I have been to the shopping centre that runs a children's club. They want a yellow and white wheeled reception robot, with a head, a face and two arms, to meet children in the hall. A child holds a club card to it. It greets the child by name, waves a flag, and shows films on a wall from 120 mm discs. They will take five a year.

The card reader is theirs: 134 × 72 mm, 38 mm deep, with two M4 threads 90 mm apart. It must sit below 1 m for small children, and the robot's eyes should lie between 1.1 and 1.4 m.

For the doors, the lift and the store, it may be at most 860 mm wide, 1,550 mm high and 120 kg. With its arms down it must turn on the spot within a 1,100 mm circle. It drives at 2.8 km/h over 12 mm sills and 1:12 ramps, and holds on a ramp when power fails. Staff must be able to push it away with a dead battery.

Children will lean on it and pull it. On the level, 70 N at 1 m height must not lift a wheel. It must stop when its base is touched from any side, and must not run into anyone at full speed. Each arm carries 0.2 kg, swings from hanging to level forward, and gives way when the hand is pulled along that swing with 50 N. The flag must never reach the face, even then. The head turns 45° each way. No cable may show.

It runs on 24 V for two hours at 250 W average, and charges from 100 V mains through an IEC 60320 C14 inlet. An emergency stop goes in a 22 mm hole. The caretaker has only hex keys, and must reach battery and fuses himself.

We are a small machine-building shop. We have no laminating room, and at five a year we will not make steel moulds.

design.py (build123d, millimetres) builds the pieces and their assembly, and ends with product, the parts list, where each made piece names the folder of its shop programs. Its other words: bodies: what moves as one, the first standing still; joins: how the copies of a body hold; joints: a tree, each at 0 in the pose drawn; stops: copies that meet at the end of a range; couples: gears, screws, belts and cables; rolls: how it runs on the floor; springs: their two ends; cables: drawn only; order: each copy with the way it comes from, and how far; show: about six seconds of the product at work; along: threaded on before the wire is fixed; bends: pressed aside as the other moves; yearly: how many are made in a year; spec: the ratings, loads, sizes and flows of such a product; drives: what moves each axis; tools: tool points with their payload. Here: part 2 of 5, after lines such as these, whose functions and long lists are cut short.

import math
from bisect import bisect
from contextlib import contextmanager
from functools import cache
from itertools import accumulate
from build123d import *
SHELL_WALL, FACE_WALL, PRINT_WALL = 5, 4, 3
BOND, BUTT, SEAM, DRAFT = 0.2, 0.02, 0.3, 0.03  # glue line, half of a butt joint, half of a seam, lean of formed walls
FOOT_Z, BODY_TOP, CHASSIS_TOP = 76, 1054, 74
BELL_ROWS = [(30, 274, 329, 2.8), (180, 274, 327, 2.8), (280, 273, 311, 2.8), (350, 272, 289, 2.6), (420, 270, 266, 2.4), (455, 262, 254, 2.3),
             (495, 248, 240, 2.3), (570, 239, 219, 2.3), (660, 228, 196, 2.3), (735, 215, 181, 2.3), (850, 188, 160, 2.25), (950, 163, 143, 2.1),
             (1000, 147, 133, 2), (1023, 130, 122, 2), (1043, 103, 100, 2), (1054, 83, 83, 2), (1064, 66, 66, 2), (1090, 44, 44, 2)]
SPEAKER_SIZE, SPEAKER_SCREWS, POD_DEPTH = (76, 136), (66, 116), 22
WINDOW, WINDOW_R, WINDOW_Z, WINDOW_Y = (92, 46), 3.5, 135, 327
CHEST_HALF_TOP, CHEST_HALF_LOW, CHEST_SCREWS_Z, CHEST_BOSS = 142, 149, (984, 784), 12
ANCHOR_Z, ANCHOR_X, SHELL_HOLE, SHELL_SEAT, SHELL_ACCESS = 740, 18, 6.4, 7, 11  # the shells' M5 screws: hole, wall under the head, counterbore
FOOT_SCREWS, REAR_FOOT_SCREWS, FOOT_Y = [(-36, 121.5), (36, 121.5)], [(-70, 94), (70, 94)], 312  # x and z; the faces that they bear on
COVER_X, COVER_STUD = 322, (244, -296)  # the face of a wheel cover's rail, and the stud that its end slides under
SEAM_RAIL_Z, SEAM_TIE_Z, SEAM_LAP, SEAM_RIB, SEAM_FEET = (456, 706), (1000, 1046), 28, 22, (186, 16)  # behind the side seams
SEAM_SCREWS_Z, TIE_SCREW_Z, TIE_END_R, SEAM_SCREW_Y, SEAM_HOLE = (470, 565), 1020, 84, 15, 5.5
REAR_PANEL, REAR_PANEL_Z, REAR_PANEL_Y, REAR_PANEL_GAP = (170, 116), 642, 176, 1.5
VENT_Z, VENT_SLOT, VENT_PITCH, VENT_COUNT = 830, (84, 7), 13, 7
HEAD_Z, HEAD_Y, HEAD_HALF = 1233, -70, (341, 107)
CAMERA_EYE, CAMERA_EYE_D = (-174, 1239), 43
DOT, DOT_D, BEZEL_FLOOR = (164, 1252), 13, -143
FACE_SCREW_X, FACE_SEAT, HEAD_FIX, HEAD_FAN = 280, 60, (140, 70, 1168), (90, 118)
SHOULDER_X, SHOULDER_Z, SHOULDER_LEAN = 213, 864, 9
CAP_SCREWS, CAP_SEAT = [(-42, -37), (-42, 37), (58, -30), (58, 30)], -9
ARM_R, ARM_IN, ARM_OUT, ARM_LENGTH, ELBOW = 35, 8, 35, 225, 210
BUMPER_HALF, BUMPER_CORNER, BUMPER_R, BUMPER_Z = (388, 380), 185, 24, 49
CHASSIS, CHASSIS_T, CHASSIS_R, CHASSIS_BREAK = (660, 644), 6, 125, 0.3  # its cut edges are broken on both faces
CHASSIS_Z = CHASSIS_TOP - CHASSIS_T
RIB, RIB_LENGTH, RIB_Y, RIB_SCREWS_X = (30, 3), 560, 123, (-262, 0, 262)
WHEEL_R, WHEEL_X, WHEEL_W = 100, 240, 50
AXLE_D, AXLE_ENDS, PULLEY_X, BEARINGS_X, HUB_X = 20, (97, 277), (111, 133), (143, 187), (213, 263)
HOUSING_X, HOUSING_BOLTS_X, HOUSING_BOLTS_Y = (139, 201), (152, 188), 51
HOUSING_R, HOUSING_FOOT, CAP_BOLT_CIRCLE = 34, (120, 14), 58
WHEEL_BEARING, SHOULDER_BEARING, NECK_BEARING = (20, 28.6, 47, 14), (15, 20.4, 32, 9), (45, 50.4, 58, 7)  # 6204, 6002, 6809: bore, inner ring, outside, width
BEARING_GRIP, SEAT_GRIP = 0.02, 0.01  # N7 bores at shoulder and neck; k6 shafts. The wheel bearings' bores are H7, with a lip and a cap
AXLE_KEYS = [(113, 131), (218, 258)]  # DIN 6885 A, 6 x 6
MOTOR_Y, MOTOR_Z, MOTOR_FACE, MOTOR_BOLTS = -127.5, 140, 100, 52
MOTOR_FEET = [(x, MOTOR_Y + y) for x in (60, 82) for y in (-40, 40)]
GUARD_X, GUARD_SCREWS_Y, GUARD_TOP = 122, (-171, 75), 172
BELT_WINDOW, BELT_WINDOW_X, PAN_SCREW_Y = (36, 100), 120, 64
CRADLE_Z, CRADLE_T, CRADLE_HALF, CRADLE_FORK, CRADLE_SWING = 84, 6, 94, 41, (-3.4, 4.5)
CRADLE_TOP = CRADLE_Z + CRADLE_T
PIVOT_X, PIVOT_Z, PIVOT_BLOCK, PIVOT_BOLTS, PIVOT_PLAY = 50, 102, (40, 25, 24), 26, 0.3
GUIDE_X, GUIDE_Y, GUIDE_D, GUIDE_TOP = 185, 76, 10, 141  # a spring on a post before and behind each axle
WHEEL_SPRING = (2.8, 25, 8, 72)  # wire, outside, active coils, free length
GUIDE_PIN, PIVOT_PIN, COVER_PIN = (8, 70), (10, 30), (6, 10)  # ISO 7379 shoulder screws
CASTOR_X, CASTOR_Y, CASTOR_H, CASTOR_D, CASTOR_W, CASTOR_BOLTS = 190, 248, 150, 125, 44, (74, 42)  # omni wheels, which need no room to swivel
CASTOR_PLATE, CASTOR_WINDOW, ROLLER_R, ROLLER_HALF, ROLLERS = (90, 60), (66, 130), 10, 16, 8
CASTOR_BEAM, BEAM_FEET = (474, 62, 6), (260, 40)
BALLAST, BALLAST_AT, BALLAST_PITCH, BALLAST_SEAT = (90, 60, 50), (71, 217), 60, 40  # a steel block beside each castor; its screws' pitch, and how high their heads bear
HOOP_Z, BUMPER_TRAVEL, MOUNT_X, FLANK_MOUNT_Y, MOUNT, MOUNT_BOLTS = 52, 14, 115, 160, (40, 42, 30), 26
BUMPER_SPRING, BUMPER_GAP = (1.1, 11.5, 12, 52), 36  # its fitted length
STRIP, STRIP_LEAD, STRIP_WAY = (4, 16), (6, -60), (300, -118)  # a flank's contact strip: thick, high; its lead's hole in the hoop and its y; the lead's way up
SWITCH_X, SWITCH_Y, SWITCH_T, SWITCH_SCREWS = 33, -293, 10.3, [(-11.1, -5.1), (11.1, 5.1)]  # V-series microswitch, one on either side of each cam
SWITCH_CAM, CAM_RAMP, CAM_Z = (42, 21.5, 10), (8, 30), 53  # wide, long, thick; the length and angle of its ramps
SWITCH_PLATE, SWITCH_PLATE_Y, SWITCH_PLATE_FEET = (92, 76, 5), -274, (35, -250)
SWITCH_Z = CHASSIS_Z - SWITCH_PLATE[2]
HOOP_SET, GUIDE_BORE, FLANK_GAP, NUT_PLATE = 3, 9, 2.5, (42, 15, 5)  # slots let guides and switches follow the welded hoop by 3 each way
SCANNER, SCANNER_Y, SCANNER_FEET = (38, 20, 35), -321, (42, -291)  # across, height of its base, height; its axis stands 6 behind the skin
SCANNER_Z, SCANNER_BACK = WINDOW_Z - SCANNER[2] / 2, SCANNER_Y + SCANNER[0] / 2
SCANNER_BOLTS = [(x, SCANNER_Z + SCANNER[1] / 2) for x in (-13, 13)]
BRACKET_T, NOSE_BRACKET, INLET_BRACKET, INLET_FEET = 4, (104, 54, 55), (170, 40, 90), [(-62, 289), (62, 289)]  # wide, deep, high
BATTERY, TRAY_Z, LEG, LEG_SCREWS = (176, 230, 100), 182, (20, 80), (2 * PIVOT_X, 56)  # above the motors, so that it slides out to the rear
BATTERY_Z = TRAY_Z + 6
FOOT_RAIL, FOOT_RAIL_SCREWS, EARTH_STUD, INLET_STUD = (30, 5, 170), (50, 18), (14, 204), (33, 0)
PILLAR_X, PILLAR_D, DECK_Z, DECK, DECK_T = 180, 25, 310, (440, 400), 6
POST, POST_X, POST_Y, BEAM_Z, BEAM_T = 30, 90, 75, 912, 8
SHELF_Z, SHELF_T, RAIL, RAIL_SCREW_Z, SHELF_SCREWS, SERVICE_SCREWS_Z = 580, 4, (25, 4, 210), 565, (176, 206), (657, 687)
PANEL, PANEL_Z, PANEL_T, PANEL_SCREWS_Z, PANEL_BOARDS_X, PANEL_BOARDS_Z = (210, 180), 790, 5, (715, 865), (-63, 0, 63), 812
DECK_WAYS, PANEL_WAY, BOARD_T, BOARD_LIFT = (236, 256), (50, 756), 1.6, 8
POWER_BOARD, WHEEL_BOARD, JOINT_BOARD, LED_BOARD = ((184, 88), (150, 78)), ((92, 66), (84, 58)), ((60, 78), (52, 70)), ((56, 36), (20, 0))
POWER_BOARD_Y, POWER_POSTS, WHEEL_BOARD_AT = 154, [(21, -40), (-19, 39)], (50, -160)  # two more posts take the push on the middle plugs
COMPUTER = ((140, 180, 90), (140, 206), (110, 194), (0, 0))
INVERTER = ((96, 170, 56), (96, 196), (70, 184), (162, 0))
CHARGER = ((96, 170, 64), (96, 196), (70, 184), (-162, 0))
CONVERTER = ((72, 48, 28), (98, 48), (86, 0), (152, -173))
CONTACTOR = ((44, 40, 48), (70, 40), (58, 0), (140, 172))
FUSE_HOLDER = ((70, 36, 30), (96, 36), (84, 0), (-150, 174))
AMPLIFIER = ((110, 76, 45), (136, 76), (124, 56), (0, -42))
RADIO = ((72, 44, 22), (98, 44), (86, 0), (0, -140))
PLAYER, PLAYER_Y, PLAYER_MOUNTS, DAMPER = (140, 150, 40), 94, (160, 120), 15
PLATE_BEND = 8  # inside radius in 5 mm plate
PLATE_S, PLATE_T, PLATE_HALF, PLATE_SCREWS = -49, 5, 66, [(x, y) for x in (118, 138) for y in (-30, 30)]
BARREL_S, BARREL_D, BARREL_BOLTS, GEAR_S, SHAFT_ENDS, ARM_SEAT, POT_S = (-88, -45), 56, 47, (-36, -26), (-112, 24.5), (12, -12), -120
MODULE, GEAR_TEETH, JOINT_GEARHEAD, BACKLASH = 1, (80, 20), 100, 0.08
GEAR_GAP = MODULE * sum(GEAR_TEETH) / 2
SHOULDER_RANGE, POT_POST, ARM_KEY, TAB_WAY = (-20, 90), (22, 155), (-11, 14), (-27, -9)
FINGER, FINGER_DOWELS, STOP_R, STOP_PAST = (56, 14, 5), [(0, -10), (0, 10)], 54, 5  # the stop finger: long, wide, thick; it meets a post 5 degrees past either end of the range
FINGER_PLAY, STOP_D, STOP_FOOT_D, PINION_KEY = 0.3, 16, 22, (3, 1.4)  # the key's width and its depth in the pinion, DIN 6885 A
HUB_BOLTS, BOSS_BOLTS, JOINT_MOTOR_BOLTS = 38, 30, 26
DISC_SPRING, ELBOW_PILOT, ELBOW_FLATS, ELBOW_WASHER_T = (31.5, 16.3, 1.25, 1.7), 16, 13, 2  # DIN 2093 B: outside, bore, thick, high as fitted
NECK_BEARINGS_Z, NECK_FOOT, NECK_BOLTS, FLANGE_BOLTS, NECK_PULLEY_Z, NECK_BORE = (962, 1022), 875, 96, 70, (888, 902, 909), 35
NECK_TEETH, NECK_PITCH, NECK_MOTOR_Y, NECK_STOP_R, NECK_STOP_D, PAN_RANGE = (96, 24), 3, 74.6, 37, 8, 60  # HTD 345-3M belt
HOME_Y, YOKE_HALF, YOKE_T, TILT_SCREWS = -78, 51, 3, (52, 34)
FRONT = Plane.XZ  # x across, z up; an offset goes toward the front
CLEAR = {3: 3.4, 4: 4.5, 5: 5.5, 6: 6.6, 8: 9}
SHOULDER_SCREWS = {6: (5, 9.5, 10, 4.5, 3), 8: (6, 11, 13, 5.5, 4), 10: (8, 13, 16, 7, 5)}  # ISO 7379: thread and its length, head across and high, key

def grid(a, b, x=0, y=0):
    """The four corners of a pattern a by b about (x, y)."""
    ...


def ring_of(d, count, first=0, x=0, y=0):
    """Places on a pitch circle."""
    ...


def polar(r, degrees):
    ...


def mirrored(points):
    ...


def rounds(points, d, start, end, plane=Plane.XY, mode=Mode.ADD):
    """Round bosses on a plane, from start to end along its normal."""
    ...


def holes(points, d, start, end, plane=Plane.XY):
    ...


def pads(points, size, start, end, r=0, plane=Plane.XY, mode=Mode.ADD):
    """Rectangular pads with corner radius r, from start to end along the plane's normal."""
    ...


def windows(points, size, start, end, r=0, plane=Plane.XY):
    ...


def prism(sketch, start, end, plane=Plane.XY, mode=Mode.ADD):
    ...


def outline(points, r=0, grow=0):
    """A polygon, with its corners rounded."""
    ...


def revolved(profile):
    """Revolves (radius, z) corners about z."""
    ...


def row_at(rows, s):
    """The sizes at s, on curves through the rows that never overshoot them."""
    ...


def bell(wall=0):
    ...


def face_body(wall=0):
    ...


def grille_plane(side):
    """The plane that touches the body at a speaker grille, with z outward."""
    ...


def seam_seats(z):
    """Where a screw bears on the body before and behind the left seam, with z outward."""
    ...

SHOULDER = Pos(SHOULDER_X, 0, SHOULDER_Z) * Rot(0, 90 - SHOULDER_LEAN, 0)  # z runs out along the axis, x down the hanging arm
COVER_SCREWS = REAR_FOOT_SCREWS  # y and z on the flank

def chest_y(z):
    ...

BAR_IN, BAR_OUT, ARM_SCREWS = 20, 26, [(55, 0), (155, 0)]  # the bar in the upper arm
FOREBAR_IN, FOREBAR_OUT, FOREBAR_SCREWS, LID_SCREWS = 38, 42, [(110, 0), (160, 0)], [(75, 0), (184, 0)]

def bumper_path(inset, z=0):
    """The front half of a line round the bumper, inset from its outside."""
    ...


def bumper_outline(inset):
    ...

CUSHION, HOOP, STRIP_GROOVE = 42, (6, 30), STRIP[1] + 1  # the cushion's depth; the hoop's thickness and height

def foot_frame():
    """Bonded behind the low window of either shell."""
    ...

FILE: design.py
def make_rear_foot_frame():
    """It is screwed to the inlet plate from outside, and frames the inlet."""
    with BuildPart() as p:
        add(foot_frame())
        pads([(0, WINDOW_Z)], WINDOW, FOOT_Y, 317, WINDOW_R, FRONT)
        windows([(0, WINDOW_Z)], (WINDOW[0] - 10, WINDOW[1] - 10), 300, 340, 2, FRONT)
        holes(REAR_FOOT_SCREWS, SHELL_ACCESS, FOOT_Y + SHELL_SEAT, 340, FRONT)
        holes(REAR_FOOT_SCREWS, SHELL_HOLE, FOOT_Y, 340, FRONT)
    return p.part


PANEL_Y = POST_Y + POST / 2 + PANEL_T
ANCHORS = [(-ANCHOR_X, ANCHOR_Z), (ANCHOR_X, ANCHOR_Z)]


def make_shell_anchor():
    """Bonded inside either shell, and screwed to the frame's cross panel."""
    with BuildPart() as p:
        pads([(0, ANCHOR_Z)], (90, 44), 164, 200, 8, FRONT)
        rounds(ANCHORS, 17, PANEL_Y, 170, FRONT)
        pads([(0, ANCHOR_Z)], (2 * ANCHOR_X, 4), PANEL_Y, 170, 0, FRONT)
        add(bell(SHELL_WALL + BOND), mode=Mode.INTERSECT)
        holes(ANCHORS, SHELL_ACCESS, PANEL_Y + SHELL_SEAT, 200, FRONT)
        holes(ANCHORS, SHELL_HOLE, PANEL_Y, 200, FRONT)
    return p.part


def seam_strap(span, levels, rib=0):
    """A strap behind the left seam, with a boss for an insert under each screw."""
    with BuildPart() as p:
        pads([(180, -SEAM_LAP / 2)], (240, SEAM_LAP), *span)
        add(bell(SHELL_WALL + 4), mode=Mode.SUBTRACT)
        if rib:
            with BuildPart():
                pads([(180, -1.5)], (240, 3), *span)
                add(Pos(-rib, 0) * bell(SHELL_WALL + 4), mode=Mode.SUBTRACT)
        for z in levels:
            rounds([(0, 0)], 13, -SHELL_WALL - 11, 0, Plane(seam_seats(z)[0]))
            holes([(0, 0)], 5, -SHELL_WALL - 11, 0, Plane(seam_seats(z)[0]))
        add(bell(SHELL_WALL + BOND), mode=Mode.INTERSECT)
        mirror(about=Plane.XZ)
    return p.part


SEAM_RAIL_SCREWS = [(SEAM_FEET[0], k * SEAM_FEET[1]) for k in (-1, 1)]


def make_seam_rail():
    """It stands on a wing of the upper deck, where slots set it to the shells' width. Both shells lap it and are screwed to it."""
    x, top = SEAM_FEET[0], SHELF_TOP + SHELL_SEAT
    skin = row_at(BELL_ROWS, top)[0] - SHELL_WALL - 3.5
    with BuildPart() as p:
        add(seam_strap(SEAM_RAIL_Z, SEAM_SCREWS_Z, SEAM_RIB))
        pads([((x - 12 + skin) / 2, 0)], (skin - x + 12, 2 * SEAM_LAP - 6), SHELF_TOP, top, 6)
        prism(outline([(x - 10, top), (skin - 16, top), (skin - 22, top + 50)]), -2.5, 2.5, FRONT)
        windows(SEAM_RAIL_SCREWS, (CLEAR[4] + 4, CLEAR[4]), SHELF_TOP, top, CLEAR[4] / 2)
    return p.part


def make_seam_tie():
    """Bonded in the front shell above a shoulder; the rear shell laps it and is screwed to it. Its upper end is cut blunt round the neck."""
    with BuildPart() as p:
        add(seam_strap(SEAM_TIE_Z, [TIE_SCREW_Z]))
        holes([(0, 0)], 2 * TIE_END_R, SEAM_TIE_Z[0], BODY_TOP)
    return p.part


CHEST_SEATS = [-chest_y(z) - CHEST_BOSS for z in CHEST_SCREWS_Z]


def make_chest_mount():
    """Bonded on the front shell, under the chest box."""
    top, low = CHEST_SCREWS_Z
    with BuildPart() as p:
        pads([(0, (top + low) / 2 - 4)], (28, top - low + 28), 100, 200, 8, FRONT)
        add(bell(-5), mode=Mode.INTERSECT)
        for z, seat in zip(CHEST_SCREWS_Z, CHEST_SEATS):
            rounds([(0, z)], 16, 100, seat, FRONT)
            holes([(0, z)], 5, seat - 10, seat, FRONT)
        add(bell(-BOND), mode=Mode.SUBTRACT)
    return p.part


@cache
def make_left_speaker_pod():
    w, h = SPEAKER_SIZE
    with BuildPart() as p:
        pads([(0, 0)], (w + 8, h + 8), -POD_DEPTH, 2, w / 2 + 4)
        rounds(grid(*SPEAKER_SCREWS), 10, -POD_DEPTH, 2)
        windows([(0, 0)], (w - 6, h - 6), -POD_DEPTH, 2, w / 2 - 3)
        holes(grid(*SPEAKER_SCREWS), 2.3, -POD_DEPTH, 10 - POD_DEPTH)
        add(grille_plane(1).location.inverse() * bell(SHELL_WALL + BOND), mode=Mode.INTERSECT)
    return p.part


def make_right_speaker_pod():
    with BuildPart() as p:
        add(make_left_speaker_pod().mirror(Plane.YZ))
    return p.part


SWITCHES = {"Stop button": (-54, 672), "Release button": (-6, 672), "Main switch": (46, 672)}
SERVICE_SCREWS, SERVICE_FOOT = [(x, z) for x in (-POST_X, POST_X) for z in SERVICE_SCREWS_Z], 6
PLAYER_Z = SHELF_Z + SHELF_T + DAMPER


def make_service_panel():
    """A tub that stands on the rear posts and shows through the shell, so that the shell carries no lead. It lies as if at the front."""
    (w, h), post, z = (v - 2 * REAR_PANEL_GAP for v in REAR_PANEL), POST_Y + POST / 2, sum(SERVICE_SCREWS_Z) / 2
    with BuildPart() as p:
        pads([(0, REAR_PANEL_Z)], (w, h), REAR_PANEL_Y - PRINT_WALL, 240, 10 - REAR_PANEL_GAP, FRONT)
        add(bell(), mode=Mode.INTERSECT)
        windows([(0, REAR_PANEL_Z)], (w - 2 * PRINT_WALL, h - 2 * PRINT_WALL), REAR_PANEL_Y, 240, 5.5, FRONT)
        pads(mirrored([(w / 2 - 3, z - 5)]), (5, 48), post, REAR_PANEL_Y - 1, 0, FRONT)
        pads(mirrored([(POST_X - 1, z - 2)]), (24, 54), post, post + SERVICE_FOOT, 3, FRONT)
        windows([(-134, z - 3)], (48, 26), -w / 2, w / 2, 8, Plane.YZ)  # for the leads
        holes(SERVICE_SCREWS, CLEAR[5], post, post + SERVICE_FOOT, FRONT)
        windows([(0, PLAYER_Z + PLAYER[2] / 2)], (130, 8), 150, 240, 4, FRONT)  # for a 120 disc
        holes(SWITCHES.values(), 22.4, 150, 240, FRONT)  # IEC 60947-5-1 D22
    return p.part


def make_face_block():
    """Bonded in the face; x and z from the head's centre."""
    with BuildPart() as p:
        rounds([(FACE_SCREW_X, 0)], 14, FACE_SEAT, 160, FRONT)
        rounds([(FACE_SCREW_X, 0)], 30, 130, 160, FRONT)
        add(Pos(0, 0, -HEAD_Z) * face_body(FACE_WALL + BOND), mode=Mode.INTERSECT)
        holes([(FACE_SCREW_X, 0)], 5, FACE_SEAT, FACE_SEAT + 10, FRONT)
    return p.part


INLET_SCREWS = [(-20, 0), (20, 0)]


def foot_bracket(size):
    """An angle on the chassis that takes the foot of a shell, lying as the front one."""
    (wide, deep, high), y, z = size, BRACKET_T / 2 - FOOT_Y, CHASSIS_TOP + BRACKET_T / 2
    with BuildPart() as p:
        prism(strip([(deep - FOOT_Y, z), (y, z), (y, CHASSIS_TOP + high)], BRACKET_T, BRACKET_T), -wide / 2, wide / 2, Plane.YZ)
        fillet(p.edges().filter_by(Axis.Y).group_by(Axis.Z)[-1], 6)
    return p.part


def make_nose_bracket():
    with BuildPart() as p:
        add(foot_bracket(NOSE_BRACKET))
        windows([(0, WINDOW_Z)], (54, WINDOW[1]), 300, FOOT_Y, 4, FRONT)  # for the scanner
        holes(FOOT_SCREWS, 5, 300, FOOT_Y, FRONT)
        holes(SCANNER_SCREWS, CLEAR[4], CHASSIS_TOP, CHASSIS_TOP + BRACKET_T)
    return p.part


def make_inlet_plate():
    """It stays on the chassis when the rear shell comes off, and so do the mains and earth leads."""
    with BuildPart() as p:
        add(foot_bracket(INLET_BRACKET))
        windows([(0, WINDOW_Z)], (27.5, 20), 300, FOOT_Y, 2, FRONT)  # IEC 60320 C14
        holes([(x, WINDOW_Z + z) for x, z in INLET_SCREWS], 3, 300, FOOT_Y, FRONT)
        holes([(INLET_STUD[0], WINDOW_Z + INLET_STUD[1])], CLEAR[4], 300, FOOT_Y, FRONT)
        holes(REAR_FOOT_SCREWS, 5, 300, FOOT_Y, FRONT)
        holes([(x, -y) for x, y in INLET_FEET], CLEAR[5], CHASSIS_TOP, CHASSIS_TOP + BRACKET_T)
    return p.part


def flat_ring(outside, bore, t):
    with BuildPart() as p:
        rounds([(0, 0)], outside, 0, t)
        if bore:
            holes([(0, 0)], bore, 0, t)
    return p.part


def make_camera_window():
    return flat_ring(CAMERA_EYE_D - BOND, 0, 4)


def make_remote_window():
    return flat_ring(DOT_D, 0, 2)


def make_felt_ring():
    return flat_ring(46, 28.4, 3)  # the arm squeezes it to 2.5


# ---------------------------------------------------------------- base
def strip(points, t, r):
    """The section of a sheet whose middle runs through the points, bent with inside radius r."""
    line = [Vector(*p) for p in points]
    lefts = [Vector(a.Y - b.Y, b.X - a.X).normalized() for a, b in zip(line, line[1:])]
    mitres = [lefts[0], *((a + b) / (1 + a.dot(b)) for a, b in zip(lefts, lefts[1:])), lefts[-1]]
    with BuildSketch() as s:
        add(outline([p + m * (t / 2) for p, m in zip(line, mitres)] + [p - m * (t / 2) for p, m in zip(line, mitres)][::-1]))
        for k in range(1, len(line) - 1):
            inward = math.copysign(t / 2, lefts[k - 1].cross(lefts[k]).Z)
            fillet(s.vertices().sort_by_distance(line[k] + mitres[k] * inward)[0], r)
            fillet(s.vertices().sort_by_distance(line[k] - mitres[k] * inward)[0], r + t)
    return s.sketch


def hat(left, right, low, top, t, foot):
    """A top-hat section between the outer faces left and right."""
    return strip([(left - foot, low + t / 2), (left + t / 2, low + t / 2), (left + t / 2, top - t / 2), (right - t / 2, top - t / 2), (right - t / 2, low + t / 2), (right + foot, low + t / 2)], t, t)


def turned(profile):
    with BuildPart() as p:
        revolved(profile)
    return p.part


def sleeve(bore, outside, start, end, c=0.4):
    """The profile of a spacer, with its edges broken."""
    r, big = bore / 2, outside / 2
    return [(r + c, start), (big - c, start), (big, start + c), (big, end - c), (big - c, end), (r + c, end), (r, end - c), (r, start + c)]


def both_ways(points):
    """Points, and the same turned half round."""
    return [*points, *[(-x, -y) for x, y in points]]


HOOP_IN, FLANK_IN = (half - CUSHION - HOOP[0] for half in BUMPER_HALF[::-1])
MOUNT_Y, FLANK_MOUNT_X = -HOOP_IN + GUIDE_PIN[1] - BUMPER_TRAVEL - MOUNT[1] / 2, FLANK_IN - FLANK_GAP - MOUNT[1] / 2
PILLARS = grid(2 * PILLAR_X, 2 * RIB_Y)
POSTS = grid(2 * POST_X, 2 * POST_Y)
HOUSING_BOLTS = [(x, y) for x in HOUSING_BOLTS_X for y in (-HOUSING_BOLTS_Y, HOUSING_BOLTS_Y)]
CASTOR_SPACERS = grid(*BEAM_FEET, 0, -CASTOR_Y)
GUIDES = [(GUIDE_X, k * GUIDE_Y) for k in (-1, 1)]
PIVOT_Y = LEG[1] / 2 + PIVOT_PLAY + PIVOT_BLOCK[1] / 2
PIVOT_SCREWS = grid(PIVOT_BOLTS, 2 * PIVOT_Y, PIVOT_X)
MOUNTS = [(-MOUNT_X, MOUNT_Y), (0, MOUNT_Y + SWITCH_CAM[1]), (MOUNT_X, MOUNT_Y)]  # all stop the hoop, the middle one by its cam; the outer ones guide it too
GUIDE_SCREWS = [(x + k * MOUNT_BOLTS / 2, y) for x, y in MOUNTS[::2] for k in (-1, 1)]
MOUNT_SCREWS = [q for k in (-MOUNT_BOLTS / 2, MOUNT_BOLTS / 2) for q in ((k, MOUNTS[1][1]), *((FLANK_MOUNT_X, y + k) for y in (-FLANK_MOUNT_Y, FLANK_MOUNT_Y)))]
SWITCH_PLATE_SCREWS = mirrored([SWITCH_PLATE_FEET])
SWITCH_HOLES = mirrored([(SWITCH_X + b, SWITCH_Y - a) for a, b in SWITCH_SCREWS])
SCANNER_SCREWS = mirrored([SCANNER_FEET])
RIB_SCREWS = [(x, RIB_Y) for x in RIB_SCREWS_X]
GUARD_SCREWS = [(GUARD_X, y) for y in GUARD_SCREWS_Y]
PAN_SCREWS = [(BELT_WINDOW_X, k * PAN_SCREW_Y) for k in (-1, 1)]
RAIL_FEET = [(COVER_X - FOOT_RAIL_SCREWS[1], k * FOOT_RAIL_SCREWS[0]) for k in (-1, 1)]
COVER_STUDS = grid(2 * COVER_STUD[0], 2 * COVER_STUD[1])
BALLASTS = grid(2 * BALLAST_AT[0], 2 * BALLAST_AT[1])
BALLAST_SCREWS = [(x + k * BALLAST_PITCH / 2, y) for x, y in BALLASTS for k in (-1, 1)]
BUMPER_WAY = (0, -170)


def make_chassis_plate():
    low, top, housing = CHASSIS_Z, CHASSIS_TOP, HOUSING_R + 2
    (a, b), (c, d) = ((x - w / 2, x + w / 2) for x, w in ((BELT_WINDOW_X, BELT_WINDOW[0]), (WHEEL_X, WHEEL_W + 14)))
    d += 5  # the axle's outer nut dips into the window when the wheel is down
    half = [(a, BELT_WINDOW[1] / 2), (b, BELT_WINDOW[1] / 2), (b, housing), (c, housing), (c, WHEEL_R + 2), (d, WHEEL_R + 2)]
    window = outline([*half, *((x, -y) for x, y in half[::-1])], 6)  # for a belt, an axle's housing and a wheel
    with BuildPart() as p:
        pads([(0, 0)], CHASSIS, low, top, CHASSIS_R)
        for turn in (0, 180):
            prism(Rot(0, 0, turn) * window, low, top, mode=Mode.SUBTRACT)
        windows(grid(2 * CASTOR_X, 2 * CASTOR_Y), CASTOR_WINDOW, low, top, 10)
        holes(both_ways([BUMPER_WAY, STRIP_WAY]), 14, low, top)
        holes(PILLARS, CLEAR[8], low, top)
        holes(both_ways(GUIDES) + grid(*LEG_SCREWS), CLEAR[6], low, top)
        holes(both_ways(RIB_SCREWS + CASTOR_SPACERS), 6, low, top)
        holes(both_ways(MOUNT_SCREWS + SWITCH_PLATE_SCREWS + RAIL_FEET) + COVER_STUDS + INLET_FEET + BALLAST_SCREWS, 5, low, top)
        holes([*both_ways(PAN_SCREWS), *SCANNER_SCREWS, EARTH_STUD], 4, low, top)
        windows(both_ways(GUIDE_SCREWS), (CLEAR[5] + 2 * HOOP_SET, CLEAR[5]), low, top, CLEAR[5] / 2)
    return p.part


def make_drive_cradle():
    """Forked inward round the battery leg, and outward round the belt and the axle's housing."""
    a, b, inner, outer = CRADLE_FORK, CRADLE_HALF, PIVOT_X - PIVOT_BLOCK[0] / 2 - 2, HOUSING_X[1] + 2
    leg, nut, belt, far = PIVOT_X + LEG[0] / 2 + 6, AXLE_ENDS[0] - 4, (PULLEY_X[0] - 5, PULLEY_X[1] + 5), MOTOR_Y - 50
    corners = [(inner, b), (outer, b), (outer, a), (belt[1], a), (belt[1], a + 8), (belt[0], a + 8), (belt[0], 20), (nut, 20), (nut, -20), (belt[0], -20), (belt[0], -80), (belt[1], -80), (belt[1], -a), (outer, -a),
               (outer, -b - 10), (160, -b - 10), (160, far), (PIVOT_X - 4, far), (PIVOT_X - 4, -b), (inner, -b), (inner, -a - 2), (leg, -a - 2), (leg, a + 2), (inner, a + 2)]
    with BuildPart() as p:
        prism(outline(corners, 3), CRADLE_Z, CRADLE_TOP)
        holes(GUIDES, GUIDE_D + 3.5, CRADLE_Z, CRADLE_TOP)
        holes(HOUSING_BOLTS, 6, CRADLE_Z, CRADLE_TOP)
        holes(MOTOR_FEET + PIVOT_SCREWS, 5, CRADLE_Z, CRADLE_TOP)
        holes(GUARD_SCREWS, 4, CRADLE_Z, CRADLE_TOP)
    return p.part


def make_pivot_block():
    with BuildPart() as p:
        pads([(0, 0)], PIVOT_BLOCK[:2], CRADLE_TOP, CRADLE_TOP + PIVOT_BLOCK[2])
        holes([(0, PIVOT_Z)], PIVOT_PIN[0] + 0.1, -20, 20, FRONT)
        holes(mirrored([(PIVOT_BOLTS / 2, 0)]), CLEAR[5], 0, 200)
    return p.part


def angle_section(leg, wall):
    return outline([(0, 0), (leg, 0), (leg, wall), (wall, wall), (wall, leg), (0, leg)])


RIB_HOLE = 17  # from the angle's heel


def make_chassis_rib():
    with BuildPart() as p:
        prism(angle_section(*RIB), -RIB_LENGTH / 2, RIB_LENGTH / 2, Plane.YZ)
        holes([(x, RIB_HOLE) for x in RIB_SCREWS_X], CLEAR[6], 0, RIB[1])
        holes([(x, RIB_HOLE) for x in (-PILLAR_X, PILLAR_X)], CLEAR[8], 0, RIB[1])
    return p.part


def make_foot_rail():
    leg, wall, length = FOOT_RAIL
    with BuildPart() as p:
        prism(angle_section(leg, wall), -length / 2, length / 2, Plane.YZ)
        holes(mirrored([FOOT_RAIL_SCREWS]), CLEAR[5], 0, wall)
        holes([(y, z - CHASSIS_TOP) for y, z in COVER_SCREWS], 5, -wall, 0, FRONT)
    return p.part


BASE_DROP = WHEEL_R - CRADLE_TOP
CAP_BOLTS = ring_of(CAP_BOLT_CIRCLE, 4, 45)


def housing_outline():
    """A pillow block, whose belly hangs through the cradle; x points down from the axle."""
    with BuildSketch() as s:
        Circle(HOUSING_R)
        with Locations((BASE_DROP - HOUSING_FOOT[1] / 2, 0)):
            Rectangle(*HOUSING_FOOT[::-1])
        fillet([v for v in s.vertices() if HOUSING_R / 2 < abs(v.Y) < HOUSING_R], 11)
    return s.sketch


def make_axle_housing():
    a, b = HOUSING_X
    r = WHEEL_BEARING[2] / 2
    with BuildPart() as p:
        prism(housing_outline(), a, b)
        revolve(Plane.XZ * outline([(0, a), (r - 3, a), (r - 3, BEARINGS_X[0]), (r, BEARINGS_X[0]), (r, b - 0.5), (r + 0.5, b), (0, b)]), Axis.Z, mode=Mode.SUBTRACT)
        holes([(y, x) for x, y in HOUSING_BOLTS], CLEAR[6], BASE_DROP - HOUSING_FOOT[1], BASE_DROP, Plane.YZ)
        holes(CAP_BOLTS, 4, b - 11, b)
    return p.part


def make_bearing_cap():
    with BuildPart() as p:
        rounds([(0, 0)], 2 * HOUSING_R + 2, HOUSING_X[1], HOUSING_X[1] + 3)
        holes([(0, 0)], WHEEL_BEARING[2] - 6, 0, 300)
        holes(CAP_BOLTS, CLEAR[4], 0, 300)
    return p.part


CENTRE = (2, 3.5)  # a 60 degree centre hole: radius, depth


def axle_profile():
    (a, b), inner, outer, r = AXLE_ENDS, PULLEY_X[0] + 1, HUB_X[1] - 1, AXLE_D / 2
    return [(0, a + CENTRE[1]), (CENTRE[0], a), (6.8, a), (8, a + 1.2), (8, inner - 3), (6.8, inner - 3), (6.8, inner), (r - 0.6, inner), (r, inner + 0.6), (r, BEARINGS_X[0] - 1), (r + SEAT_GRIP / 2, BEARINGS_X[0]), (r + SEAT_GRIP / 2, HOUSING_X[1]), (13.5, HOUSING_X[1]), (14, HOUSING_X[1] + 0.5),
            (14, HUB_X[0] - 0.5), (13.5, HUB_X[0]), (r, HUB_X[0]), (r, outer - 0.6), (r - 0.6, outer), (6.8, outer), (6.8, outer + 3), (8, outer + 3), (8, b - 1.2), (6.8, b), (CENTRE[0], b), (0, b - CENTRE[1])]


def keyseat(span, width, floor):
    windows([(0, sum(span) / 2)], (width, span[1] - span[0]), floor, 30, width / 2, Plane.YZ)


def make_axle():
    with BuildPart() as p:
        revolved(axle_profile())
        for span in AXLE_KEYS:
            keyseat(span, 6, AXLE_D / 2 - 3.5)
    return p.part


BETWEEN = (BEARINGS_X[0] + WHEEL_BEARING[3], BEARINGS_X[1])
PULLEY_SPACER = sleeve(AXLE_D + 0.2, 27, PULLEY_X[1], BEARINGS_X[0])
INNER_SPACER = sleeve(AXLE_D + 0.2, 27, *BETWEEN)
OUTER_SPACER = sleeve(41, WHEEL_BEARING[2] - 0.2, *BETWEEN)


def make_pulley_spacer():
    return turned(PULLEY_SPACER)


def make_inner_spacer():
    return turned(INNER_SPACER)


def make_outer_spacer():
    return turned(OUTER_SPACER)


def make_motor_bracket():
    t, top = 4, MOTOR_Z + 34
    with BuildPart() as p:
        prism(strip([(50, CRADLE_TOP + t / 2), (MOTOR_FACE + t / 2, CRADLE_TOP + t / 2), (MOTOR_FACE + t / 2, top)], t, t), -MOTOR_Y - 50, -MOTOR_Y + 50, FRONT)
        fillet(p.edges().filter_by(Axis.X).group_by(Axis.Z)[-1], 16)
        holes([(MOTOR_Y, MOTOR_Z)], 40.3, 90, 110, Plane.YZ)
        holes(ring_of(MOTOR_BOLTS, 4, 45, MOTOR_Y, MOTOR_Z), CLEAR[5], 90, 110, Plane.YZ)
        windows(MOTOR_FEET, (5.5, 11), CRADLE_TOP, CRADLE_TOP + t, 2.75)  # to tension the belt
    return p.part


def make_belt_guard():
    with BuildPart() as p:
        prism(hat(GUARD_SCREWS_Y[0] + 10, GUARD_SCREWS_Y[1] - 10, CRADLE_TOP, GUARD_TOP, 1.5, 17), GUARD_X - 14, GUARD_X + 14, Plane.YZ)
        holes(GUARD_SCREWS, CLEAR[4], CRADLE_TOP, CRADLE_TOP + 2)
    return p.part


PAN_Z = CHASSIS_Z - 19


def make_belt_pan():
    """It covers the belt where that dips under the chassis."""
    w, h = BELT_WINDOW
    with BuildPart() as p:
        prism(hat(-h / 2 - 2, h / 2 + 2, -CHASSIS_Z, -PAN_Z, 1.5, 19).mirror(Plane.XZ), BELT_WINDOW_X - w / 2, BELT_WINDOW_X + w / 2, Plane.YZ)
        holes(PAN_SCREWS, CLEAR[4], CHASSIS_Z - 2, CHASSIS_Z)
    return p.part


def make_ballast_block():
    """Sawn from bar. It keeps the castors down when a child leans on the robot."""
    wide, deep, high = BALLAST
    screws = mirrored([(BALLAST_PITCH / 2, 0)])
    with BuildPart() as p:
        pads([(0, 0)], (wide, deep), 0, high)
        holes(screws, CLEAR[5], 0, high)
        holes(screws, 10, BALLAST_SEAT, high)
    return p.part


def make_castor_beam():
    with BuildPart() as p:
        pads([(0, 0)], CASTOR_BEAM[:2], CASTOR_H, CASTOR_H + CASTOR_BEAM[2], 10)
        holes(mirrored(grid(*CASTOR_BOLTS, CASTOR_X)), 6, 0, 200)
        holes(grid(*BEAM_FEET), CLEAR[6], 0, 200)
    return p.part


CASTOR_SPACER = [(3.7, CHASSIS_TOP), (8.6, CHASSIS_TOP), (9, CHASSIS_TOP + 0.4), (9, CHASSIS_TOP + 5), (8, CHASSIS_TOP + 6), (8, CASTOR_H - 0.4), (7.6, CASTOR_H),
                 (3.7, CASTOR_H), (3.3, CASTOR_H - 0.4), (3.3, CHASSIS_TOP + 0.4)]
FLANGE_Z = CASTOR_H + CASTOR_BEAM[2]


def cradle_level(z, x, swing):
    """The height at x of the cradle's face z, when the cradle has swung up by so many degrees."""
    return PIVOT_Z + (x - PIVOT_X) * math.tan(math.radians(swing)) + (z - PIVOT_Z) / math.cos(math.radians(swing))


DROOP_Z, BUMP_Z = cradle_level(CRADLE_Z, GUIDE_X + 10.5, CRADLE_SWING[0]), cradle_level(CRADLE_TOP, GUIDE_X + 8.5, CRADLE_SWING[1])  # the post's collar and the cap's sleeve end the swing
GUIDE_POST = [(0, CHASSIS_TOP), (10.5, CHASSIS_TOP), (11, CHASSIS_TOP + 0.5), (11, DROOP_Z - 0.5), (10.5, DROOP_Z), (GUIDE_D / 2, DROOP_Z), (GUIDE_D / 2, GUIDE_TOP - 0.5), (GUIDE_D / 2 - 0.5, GUIDE_TOP), (0, GUIDE_TOP)]
SPRING_CAP = [(5.1, BUMP_Z), (8.5, BUMP_Z), (9, BUMP_Z + 0.5), (9, GUIDE_TOP), (13.5, GUIDE_TOP), (13.5, GUIDE_TOP + 4.5), (13, GUIDE_TOP + 5), (3.3, GUIDE_TOP + 5), (3.3, GUIDE_TOP), (5.1, GUIDE_TOP)]


def make_castor_spacer():
    return turned(CASTOR_SPACER)

def tapped_ends(profile, d, depth):
    with BuildPart() as p:
        revolved(profile)
        holes([(0, 0)], d, profile[0][1], profile[0][1] + depth)
        holes([(0, 0)], d, profile[-1][1] - depth, profile[-1][1])
    return p.part


def make_guide_post():
    return tapped_ends(GUIDE_POST, 6, 16)


def make_spring_cap():
    return turned(SPRING_CAP)


def make_wheel_spring():
    wire, outside = WHEEL_SPRING[:2]
    return flat_ring(outside, outside - 2 * wire, GUIDE_TOP - CRADLE_TOP)


def make_bumper_spring():
    wire, outside = BUMPER_SPRING[:2]
    return flat_ring(outside, outside - 2 * wire, BUMPER_GAP)


def make_bumper_hoop():
    """The front or the rear half."""
    inset = CUSHION + HOOP[0] / 2
    with BuildPart() as p:
        with BuildSketch(FRONT.offset(BUTT)):
            with Locations((BUMPER_HALF[0] - inset, HOOP_Z)):
                Rectangle(*HOOP)
        sweep(path=bumper_path(inset, HOOP_Z))
        holes([(-MOUNT_X, HOOP_Z), (MOUNT_X, HOOP_Z)], 6, 300, 400, FRONT)
        holes([(STRIP_LEAD[1], HOOP_Z)], STRIP_LEAD[0] + 1, 300, 400, Plane.YZ)
    return p.part


def make_switch_cam():
    """Welded inside the hoop. Its ramps work both switches early, and its flanks let the bumper run on through the rest of its stroke."""
    (wide, long, thick), (ramp, angle) = SWITCH_CAM, CAM_RAMP
    half = [(wide / 2, BUTT - HOOP_IN), (wide / 2, long - ramp - HOOP_IN), (wide / 2 - ramp * math.tan(math.radians(angle)), long - HOOP_IN)]
    with BuildPart() as p:
        prism(outline([*half, *((-x, y) for x, y in half[::-1])]), CAM_Z, CAM_Z + thick)
        fillet([edge for edge in p.edges().filter_by(Axis.Z) if edge.center().Y > 1 - HOOP_IN], 2)
    return p.part


def make_contact_strip():
    """Bought: it is stuck on the hoop, along a flank and round both its corners."""
    with BuildPart() as p:
        prism(bumper_outline(CUSHION - STRIP[0]), HOOP_Z - STRIP[1] / 2, HOOP_Z + STRIP[1] / 2)
        prism(bumper_outline(CUSHION - BUTT), 0, 100, mode=Mode.SUBTRACT)
        split(bisect_by=Plane.YZ.offset(BUMPER_HALF[0] - BUMPER_CORNER))
        rounds([(STRIP_LEAD[1], HOOP_Z)], STRIP_LEAD[0], FLANK_IN - 2, FLANK_IN + HOOP[0] + 1, Plane.YZ)
    return p.part


MOUNT_FOOT, SPRING_POCKET = CHASSIS_Z - MOUNT[2], (12.5, BUMPER_GAP - BUMPER_TRAVEL - 0.3)  # the spring sits 0.3 into the drill's cone


def make_bumper_mount():
    with BuildPart() as p:
        pads([(0, 0)], MOUNT[:2], MOUNT_FOOT, CHASSIS_Z)
        holes([(0, HOOP_Z)], GUIDE_BORE, -30, 30, FRONT)
        r, floor = SPRING_POCKET[0] / 2, SPRING_POCKET[1] - MOUNT[1] / 2
        pocket = outline([(0, -30), (r, -30), (r, floor), (0, floor + r * math.tan(math.radians(31)))])
        revolve(Plane.XY.offset(HOOP_Z) * pocket, Axis((0, 0, HOOP_Z), (0, 1, 0)), mode=Mode.SUBTRACT)
        holes([(-MOUNT_BOLTS / 2, 0), (MOUNT_BOLTS / 2, 0)], CLEAR[5], 0, 100)
    return p.part


def make_nut_plate():
    """On the chassis, over the slots of a mount that guides the hoop."""
    with BuildPart() as p:
        pads([(0, 0)], NUT_PLATE[:2], 0, NUT_PLATE[2], 3)
        holes(mirrored([(MOUNT_BOLTS / 2, 0)]), 5, 0, NUT_PLATE[2])
    return p.part


def make_switch_plate():
    """Forked round the cam and the middle mount. It carries both switches, and slides fore and aft to set where they trip."""
    with BuildPart() as p:
        pads([(0, SWITCH_PLATE_Y)], SWITCH_PLATE[:2], SWITCH_Z, CHASSIS_Z, 4)
        windows([(0, MOUNTS[1][1] - MOUNT[1] / 2)], (MOUNT[0] + 4, 2 * (MOUNT[1] + HOOP_SET + 1)), SWITCH_Z, CHASSIS_Z, 2.5)
        windows(SWITCH_PLATE_SCREWS, (CLEAR[5], CLEAR[5] + 2 * HOOP_SET), SWITCH_Z, CHASSIS_Z, CLEAR[5] / 2)
        holes(SWITCH_HOLES, 3, SWITCH_Z, CHASSIS_Z)
    return p.part


def make_scanner_bracket():
    t, foot, half = 2, CHASSIS_TOP + BRACKET_T, NOSE_BRACKET[0] / 2
    with BuildPart() as p:
        prism(strip([(SCANNER_FEET[1] + 12, foot + t / 2), (SCANNER_BACK + t / 2, foot + t / 2), (SCANNER_BACK + t / 2, SCANNER_Z + SCANNER[1])], t, t), -half, half, Plane.YZ)
        fillet(p.edges().filter_by(Axis.Y).group_by(Axis.Z)[-1], 20)
        holes(SCANNER_SCREWS, CLEAR[4], foot, foot + t)
        holes(SCANNER_BOLTS, CLEAR[3], -SCANNER_BACK - t, -SCANNER_BACK, FRONT)
        holes([(0, SCANNER_BOLTS[0][1])], 10, -SCANNER_BACK - t, -SCANNER_BACK, FRONT)  # for its plug
    return p.part


def make_battery_leg():
    """It carries the battery's tray, and the pivot of a cradle."""
    half, screws = LEG[1] / 2, [(0, k * LEG_SCREWS[1] / 2) for k in (-1, 1)]
    with BuildPart() as p:
        pads([(0, 0)], LEG, CHASSIS_TOP, TRAY_Z)
        holes(screws, 6, CHASSIS_TOP, CHASSIS_TOP + 18)
        holes(screws, 5, TRAY_Z - 14, TRAY_Z)
        for start, end in ((-half, 18 - half), (half - 18, half)):
            holes([(0, PIVOT_Z)], SHOULDER_SCREWS[PIVOT_PIN[0]][0], start, end, FRONT)
    return p.part


def make_battery_tray():
    x, low = BATTERY[0] / 2 + 3, TRAY_Z + 1
    with BuildPart() as p:
        prism(strip([(-x, low + 44), (-x, low), (x, low), (x, low + 44)], 2, 2), -BATTERY[1] / 2, BATTERY[1] / 2, FRONT)
        fillet(p.edges().filter_by(Axis.X).group_by(Axis.Z)[-1], 10)
        holes(grid(*LEG_SCREWS), CLEAR[5], 0, 300)
    return p.part


def make_battery_pad():
    with BuildPart() as p:
        pads([(0, 0)], (BATTERY[0] - 4, BATTERY[1] - 4), TRAY_Z + 2, BATTERY_Z, 4)
        holes(grid(*LEG_SCREWS), 11, 0, 300)
    return p.part


DECK_PILLAR = [(0, CHASSIS_TOP), (PILLAR_D / 2 - 0.5, CHASSIS_TOP), (PILLAR_D / 2, CHASSIS_TOP + 0.5), (PILLAR_D / 2, DECK_Z - 0.5), (PILLAR_D / 2 - 0.5, DECK_Z), (0, DECK_Z)]


def make_deck_pillar():
    return tapped_ends(DECK_PILLAR, 8, 22)


# ---------------------------------------------------------------- frame
def screws_of(pattern, x=0, y=0):
    return sorted(set(grid(*pattern, x, y)))


def unit_screws(*units):
    return [q for body, flange, pattern, at in units for q in screws_of(pattern, *at)]


DECK_TOP, SHELF_TOP, BEAM_TOP = DECK_Z + DECK_T, SHELF_Z + SHELF_T, BEAM_Z + BEAM_T
DECK_UNIT_SCREWS = unit_screws(COMPUTER, INVERTER, CHARGER, CONVERTER, CONTACTOR, FUSE_HOLDER)
SHELF_UNIT_SCREWS = unit_screws(AMPLIFIER, RADIO)
DECK_BOARD_SCREWS = [(x, POWER_BOARD_Y + y) for x, y in screws_of(POWER_BOARD[1]) + POWER_POSTS] + [q for at in mirrored([WHEEL_BOARD_AT]) for q in grid(*WHEEL_BOARD[1], *at)]
PANEL_BOARD_SCREWS = [q for x in PANEL_BOARDS_X for q in grid(*JOINT_BOARD[1], x, PANEL_BOARDS_Z)]
PANEL_SCREWS = [(x, z) for x in (-POST_X, POST_X) for z in PANEL_SCREWS_Z]
POST_SCREWS_Z = (RAIL_SCREW_Z, *SERVICE_SCREWS_Z, *PANEL_SCREWS_Z)
FAN_SCREWS = grid(71.5, 71.5, 0, VENT_Z)  # 80 mm fan


def make_lower_deck():
    with BuildPart() as p:
        pads([(0, 0)], DECK, DECK_Z, DECK_TOP, 30)
        holes(PILLARS + POSTS, CLEAR[8], DECK_Z, DECK_TOP)
        holes(grid(*DECK_WAYS), 36, DECK_Z, DECK_TOP)
        holes(DECK_UNIT_SCREWS, 4, DECK_Z, DECK_TOP)
        holes(DECK_BOARD_SCREWS, 3, DECK_Z, DECK_TOP)
    return p.part


def post_section():
    """The corners of a 30 x 30 section with four 8 mm T-slots."""
    h = POST / 2
    side = [(h, 2 - h), (h, -4.1), (h - 2.2, -4.1), (h - 2.2, -8), (h - 5, -8), (h - 9, -4.1), (h - 9, 4.1), (h - 5, 8), (h - 2.2, 8), (h - 2.2, 4.1), (h, 4.1), (h, h - 2)]
    return [(x * c - y * s, x * s + y * c) for c, s in ((1, 0), (0, 1), (-1, 0), (0, -1)) for x, y in side]


def make_frame_post():
    with BuildPart() as p:
        prism(outline(post_section()), DECK_TOP, BEAM_Z)
        holes([(0, 0)], 6.8, DECK_TOP, BEAM_Z)
        holes([(0, 0)], 8, DECK_TOP, DECK_TOP + 24)
        holes([(0, 0)], 8, BEAM_Z - 24, BEAM_Z)
        holes([(0, z) for z in POST_SCREWS_Z], 5, -POST / 2, POST / 2, FRONT)  # tapped across the core: they set the heights of rails and panels
    return p.part


def make_shelf_rail():
    leg, wall, length = RAIL
    with BuildPart() as p:
        prism(angle_section(leg, wall), -length / 2, length / 2, Plane.YZ)
        holes(mirrored([(POST_X, SHELF_Z - RAIL_SCREW_Z)]), CLEAR[5], -wall, 0, FRONT)
        holes(mirrored([(SHELF_SCREWS[0] / 2, SHELF_SCREWS[1] / 2 - POST_Y - POST / 2)]), 4, 0, wall)
    return p.part


def make_upper_deck():
    """Its wings reach round the posts and the harness to the shells' seams."""
    x = SEAM_FEET[0]
    half = [(56, -166), (100, -116), (150, -76), (x + 18, -32), (x + 18, 32), (150, 76), (100, 116), (100, 168)]
    way = outline([(106, -53), (138, -53), (x - 18, -26), (x - 18, 26), (138, 53), (106, 53)], 4)
    with BuildPart() as p:
        prism(outline([*half, *((-u, v) for u, v in half[::-1])], 8), SHELF_Z, SHELF_TOP)
        windows(POSTS, (POST + 2, POST + 2), SHELF_Z, SHELF_TOP, 2)
        for turn in (0, 180):
            prism(Rot(0, 0, turn) * way, SHELF_Z, SHELF_TOP, mode=Mode.SUBTRACT)
        holes(grid(*SHELF_SCREWS), CLEAR[4], SHELF_Z, SHELF_TOP)
        holes(SHELF_UNIT_SCREWS + grid(*PLAYER_MOUNTS, 0, PLAYER_Y) + both_ways(SEAM_RAIL_SCREWS), 4, SHELF_Z, SHELF_TOP)
    return p.part


@cache
def cross_panel():
    with BuildPart() as p:
        pads([(0, PANEL_Z)], PANEL, 0, PANEL_T, 6)
        holes(PANEL_SCREWS, CLEAR[5], 0, PANEL_T)
        holes(ANCHORS, 5, 0, PANEL_T)
    return p.part


def make_driver_panel():
    with BuildPart() as p:
        add(cross_panel())
        holes(PANEL_BOARD_SCREWS, 3, 0, PANEL_T)
        windows(mirrored([PANEL_WAY]), (36, 24), 0, PANEL_T, 12)
    return p.part


def make_fan_panel():
    with BuildPart() as p:
        add(cross_panel())
        holes([(0, VENT_Z)], 76, 0, PANEL_T)
        holes(FAN_SCREWS, 4, 0, PANEL_T)
    return p.part


NECK_MOTOR_SCREWS = mirrored([(32, NECK_MOTOR_Y)])
HOME_SCREWS = mirrored([(9.5, HOME_Y)])


def make_shoulder_beam():
    swing = PAN_RANGE + 5 + math.degrees(math.asin(NECK_STOP_D / 2 / NECK_STOP_R))  # the stop pin meets the ends of its sector 5 past the range
    with BuildPart() as p:
        prism(outline([(148, -46), (148, 46), (108, 94), (50, 104), (-50, 104), (-108, 94), (-148, 46), (-148, -46), (-108, -94), (108, -94)], 10), BEAM_Z, BEAM_TOP)
        with BuildSketch(Plane.XY.offset(BEAM_Z)):
            Circle(NECK_STOP_R + NECK_STOP_D / 2 + 0.5)
            add(outline([(0, 0), *(polar(80, a - 90) for a in (-swing, 0, swing))]), mode=Mode.INTERSECT)
            Circle(32.15)
        extrude(amount=BEAM_T, mode=Mode.SUBTRACT)
        windows([(0, NECK_MOTOR_Y)], (34, 38), BEAM_Z, BEAM_TOP, 17)
        holes(POSTS, CLEAR[8], BEAM_Z, BEAM_TOP)
        holes(ring_of(NECK_BOLTS, 4, 45) + both_ways(PLATE_SCREWS), 5, BEAM_Z, BEAM_TOP)
        holes(NECK_MOTOR_SCREWS, 4, BEAM_Z, BEAM_TOP)
        holes(HOME_SCREWS, 3, BEAM_Z, BEAM_TOP)
    return p.part


# ---------------------------------------------------------------- shoulders and arms
def in_shoulder(x, y, z):
    return Plane(SHOULDER).to_local_coords(Vector(x, y, z))


STOP_ANGLE = (SHOULDER_RANGE[1] - SHOULDER_RANGE[0]) / 2 + STOP_PAST + math.degrees(math.asin((FINGER[1] + STOP_D) / 2 / STOP_R))
STOP_PINS = [polar(STOP_R, k * STOP_ANGLE) for k in (-1, 1)]


def make_shoulder_plate():
    mid, lean = PLATE_S + PLATE_T / 2, math.radians(SHOULDER_LEAN)
    knee = (SHOULDER_Z + mid * math.sin(lean) - BEAM_TOP - PLATE_T / 2) / math.cos(lean)
    tip = in_shoulder(108, 0, BEAM_TOP + PLATE_T / 2)
    with BuildPart() as p:
        prism(strip([(tip.X, tip.Z), (knee, mid), (GEAR_GAP + 22, mid)], PLATE_T, PLATE_BEND), -PLATE_HALF, PLATE_HALF, FRONT)
        fillet(p.edges().filter_by(Axis.Z).group_by(Axis.X)[-1], 20)
        holes([(0, 0)], 36.2, PLATE_S, 0)
        holes([(GEAR_GAP, 0)], 16.2, PLATE_S, 0)
        holes(ring_of(BARREL_BOLTS, 4, 45), CLEAR[4], PLATE_S, 0)
        holes(ring_of(JOINT_MOTOR_BOLTS, 4, 45, GEAR_GAP), CLEAR[3], PLATE_S, 0)
        holes(CAP_SCREWS, 4, PLATE_S, 0)
        holes(STOP_PINS, CLEAR[8], PLATE_S, 0)
        holes(PLATE_SCREWS, CLEAR[5], BEAM_TOP - 1, BEAM_TOP + PLATE_T + 1, Plane(SHOULDER.inverse()))
    return p.part


def stop_post_profile():
    foot, neck, top, r, big = PLATE_S + PLATE_T, ARM_SEAT[1] - 2, ARM_SEAT[1] + FINGER[2] - 0.5, STOP_D / 2, STOP_FOOT_D / 2
    return [(0, foot), (big - 0.3, foot), (big, foot + 0.3), (big, neck - big + r), (r, neck), (r, top - 0.5), (r - 0.5, top), (0, top)]


def make_stop_post():
    """An M8 screw from behind draws its wide foot onto the plate."""
    with BuildPart() as p:
        revolved(stop_post_profile())
        holes([(0, 0)], 8, PLATE_S + PLATE_T, PLATE_S + PLATE_T + 20)
    return p.part


POT_POSTS = [polar(POT_POST[0], k * POT_POST[1]) for k in (1, -1)]


def barrel_profile():
    (a, b), r, w, big = BARREL_S, (SHOULDER_BEARING[2] - BEARING_GRIP) / 2, SHOULDER_BEARING[3], BARREL_D / 2
    return [(r + 0.5, a), (big - 0.5, a), (big, a + 0.5), (big, PLATE_S - 0.5), (big - 0.5, PLATE_S), (18, PLATE_S), (18, b - 0.5), (17.5, b),
            (r + 0.5, b), (r, b - 0.5), (r, b - w), (r - 2, b - w), (r - 2, a + w), (r, a + w), (r, a + 0.5)]


def make_shoulder_housing():
    with BuildPart() as p:
        revolved(barrel_profile())
        holes(ring_of(BARREL_BOLTS, 4, 45), 4, PLATE_S - 12, PLATE_S)
        holes(POT_POSTS, 4, BARREL_S[0], BARREL_S[0] + 12)
    return p.part


SHAFT_THREADS = [(BARREL_S[0] - 7, BARREL_S[0] + 1), (GEAR_S[1] + 4, ARM_SEAT[1])]  # M15 x 1
POT_SCREW_S = SHAFT_ENDS[0] + 5


def shaft_profile():
    (a, b), r, small, flange = SHAFT_ENDS, SHOULDER_BEARING[0] / 2, ARM_SEAT[0] / 2 - 0.01, GEAR_S[0] - 2
    inner, outer = SHAFT_THREADS[0][0], SHAFT_THREADS[1][1]
    return [(3, a), (small - 0.5, a), (small, a + 0.5), (small, inner), (r - 0.7, inner), (r, inner + 0.7), (r, BARREL_S[0] + 2), (r + SEAT_GRIP / 2, BARREL_S[0] + 3), (r + SEAT_GRIP / 2, BARREL_S[1]), (10, BARREL_S[1]), (10, flange - 4), (16, flange - 4), (16, flange),
            (r, flange), (r, outer - 0.7), (r - 0.7, outer), (small, outer), (small, b - 0.5), (small - 0.5, b), (3, b), (3, b - 18), (0, b - 18), (0, a + 12), (3, a + 12)]


def make_shoulder_shaft():
    with BuildPart() as p:
        revolved(shaft_profile())
        keyseat(ARM_KEY, 4, ARM_SEAT[0] / 2 - 2)
        keyseat(TAB_WAY, 4, ARM_SEAT[0] / 2)
        holes([(0, POT_SCREW_S)], 3, 0, 10, Plane.YZ)
    return p.part


SHOULDER_SPACER = sleeve(SHOULDER_BEARING[0] + 0.2, 20, BARREL_S[0] + SHOULDER_BEARING[3], BARREL_S[1] - SHOULDER_BEARING[3], 0.3)


def make_shoulder_spacer():
    return turned(SHOULDER_SPACER)


def gear_outline(teeth):
    """Involute teeth of 20 degrees, with a tooth on +x."""
    pitch, pressure = MODULE * teeth / 2, math.radians(20)
    base, root, tip = pitch * math.cos(pressure), pitch - 1.25 * MODULE, pitch + MODULE
    involute = lambda r: math.tan(a := math.acos(min(base / r, 1))) - a
    half = lambda r: math.degrees((math.pi * MODULE / 2 - BACKLASH) / 2 / pitch + involute(pitch) - involute(r))
    start = max(base, root)
    rise, fall = ([polar(r, way * half(r)) for r in (start, (start + tip) / 2, tip)] for way in (-1, 1))
    after = 360 / teeth - half(start)
    with BuildLine() as tooth:
        ThreePointArc(*rise)
        Line(rise[-1], fall[-1])
        ThreePointArc(*fall[::-1])
        Polyline(fall[0], *([polar(root, half(start)), polar(root, after)] if start > root else []), polar(start, after))
    return Face(Wire([edge.rotate(Axis.Z, 360 * k / teeth) for k in range(teeth) for edge in tooth.edges()]))


def make_shoulder_gear():
    with BuildPart() as p:
        prism(gear_outline(GEAR_TEETH[0]), *GEAR_S)
        holes([(0, 0)], SHOULDER_BEARING[0] + 0.05, *GEAR_S)
    return p.part


PINION_S = (PLATE_S + PLATE_T + 0.5, GEAR_S[0] - 1, GEAR_S[1] + 1)  # hub, teeth, end
PINION_SCREW_S = (PINION_S[0] + PINION_S[1]) / 2


def make_shoulder_pinion():
    """The key carries the torque; the set screw only keeps it in place."""
    bore, (key, deep) = JOINT_DRIVE[2][0], PINION_KEY
    with BuildPart() as p:
        prism(gear_outline(GEAR_TEETH[1]), *PINION_S[1:])
        rounds([(0, 0)], 16, *PINION_S[:2])
        holes([(0, 0)], bore, PINION_S[0], PINION_S[2])
        chamfer(p.edges(Select.LAST).filter_by(GeomType.CIRCLE), 0.3)
        windows([(bore / 4 + deep / 2, 0)], (bore / 2 + deep, key), PINION_S[0], PINION_S[2])
        holes([(0, PINION_SCREW_S)], 3, -10, 0, Plane.YZ)
    return p.part


def make_clutch_disc():
    return flat_ring(32, 15.3, 2)


def make_thrust_washer():
    """Its tab runs in the shaft, so that a slip doesn't turn the nut."""
    with BuildPart() as p:
        add(flat_ring(32, 15.3, 3))
        pads([(ARM_SEAT[0] / 2 + 2.2, 0)], (4, 3.6), 0, 3)
    return p.part


def make_pot_plate():
    with BuildPart() as p:
        prism(outline([(-27, -16), (13, -13), (13, 13), (-27, 16)], 5), POT_S, POT_S + 2)
        holes([(0, 0)], 10.2, POT_S, 0)
        holes(POT_POSTS, CLEAR[4], POT_S, 0)
    return p.part


def make_stop_finger():
    """It seats the arm's hub against the shaft's shoulder, and two dowels in the hub give it the arm's torque at a stop.
    It floats on shaft and key, which only hold it ready for the dowels. On the right it lies on its back."""
    long, wide, thick = FINGER
    with BuildPart() as p:
        with BuildSketch() as s:
            Circle(17)
            Rectangle(long, wide, align=(Align.MIN, Align.CENTER), rotation=sum(SHOULDER_RANGE) / 2)
            fillet([v for v in s.vertices() if abs(math.hypot(v.X, v.Y) - 17) < 0.1 and v.Y > 0.1], 8)
        extrude(amount=thick)
        holes([(0, 0)], ARM_SEAT[0] + FINGER_PLAY, 0, thick)
        windows([(4, 0)], (9, 4.5), 0, thick)
        holes(FINGER_DOWELS, HUB_DOWEL[0] + FINGER_PLAY, 0, thick)
    return p.part


HUB_START, HUB_END, HUB_DOWEL = ARM_SEAT[1] + FINGER[2], BAR_OUT - 0.5, (4, 12, 7.5)  # the dowel's diameter, length and depth in the hub
ARM_HUB = [(6.5, HUB_START), (13.5, HUB_START), (14, HUB_START + 0.5), (14, BAR_IN - 6), (24.5, BAR_IN - 6), (25, BAR_IN - 5.5), (25, BAR_IN), (10, BAR_IN), (10, HUB_END - 0.5), (9.5, HUB_END),
           (6.3, HUB_END), (6, HUB_END - 0.3), (6, HUB_START + 0.5)]


def make_arm_hub():
    with BuildPart() as p:
        revolved(ARM_HUB)
        windows([(4, 0)], (8.4, 4), HUB_START, HUB_END)
        holes(FINGER_DOWELS, HUB_DOWEL[0] - 0.02, HUB_START, HUB_START + HUB_DOWEL[2] + 1)
        holes(ring_of(HUB_BOLTS, 4, 45), 4, BAR_IN - 6, BAR_IN)
    return p.part


def make_arm_bar():
    with BuildPart() as p:
        with BuildSketch(Plane.XY.offset(BAR_IN)) as s:
            with Locations((0, 0), (ELBOW, 0)):
                Circle(28)
            Rectangle(ELBOW, 44, align=(Align.MIN, Align.CENTER))
            fillet([v for v in s.vertices() if abs(abs(v.Y) - 22) < 0.1], 15)
        extrude(amount=BAR_OUT - BAR_IN)
        holes([(0, 0)], 20.2, BAR_IN, BAR_OUT)
        holes(ring_of(HUB_BOLTS, 4, 45) + ring_of(BOSS_BOLTS, 3, 0, ELBOW) + ARM_SCREWS, CLEAR[4], BAR_IN, BAR_OUT)
    return p.part


BOSS_TOP, BOSS_FLATS, BOSS_PILOT = FOREBAR_IN - 1.5, FOREBAR_OUT - 0.5, FOREBAR_OUT + ELBOW_WASHER_T + 2 * DISC_SPRING[3]
PILOT_R = ELBOW_PILOT / 2 - 0.04
ELBOW_PIN_SEAT = 4.1  # the dowel is set in retaining compound
ELBOW_BOSS = [(3, BAR_OUT), (21.5, BAR_OUT), (22, BAR_OUT + 0.5), (22, BOSS_TOP), (PILOT_R, BOSS_TOP), (PILOT_R, BOSS_PILOT - 0.4), (PILOT_R - 0.4, BOSS_PILOT), (3, BOSS_PILOT)]
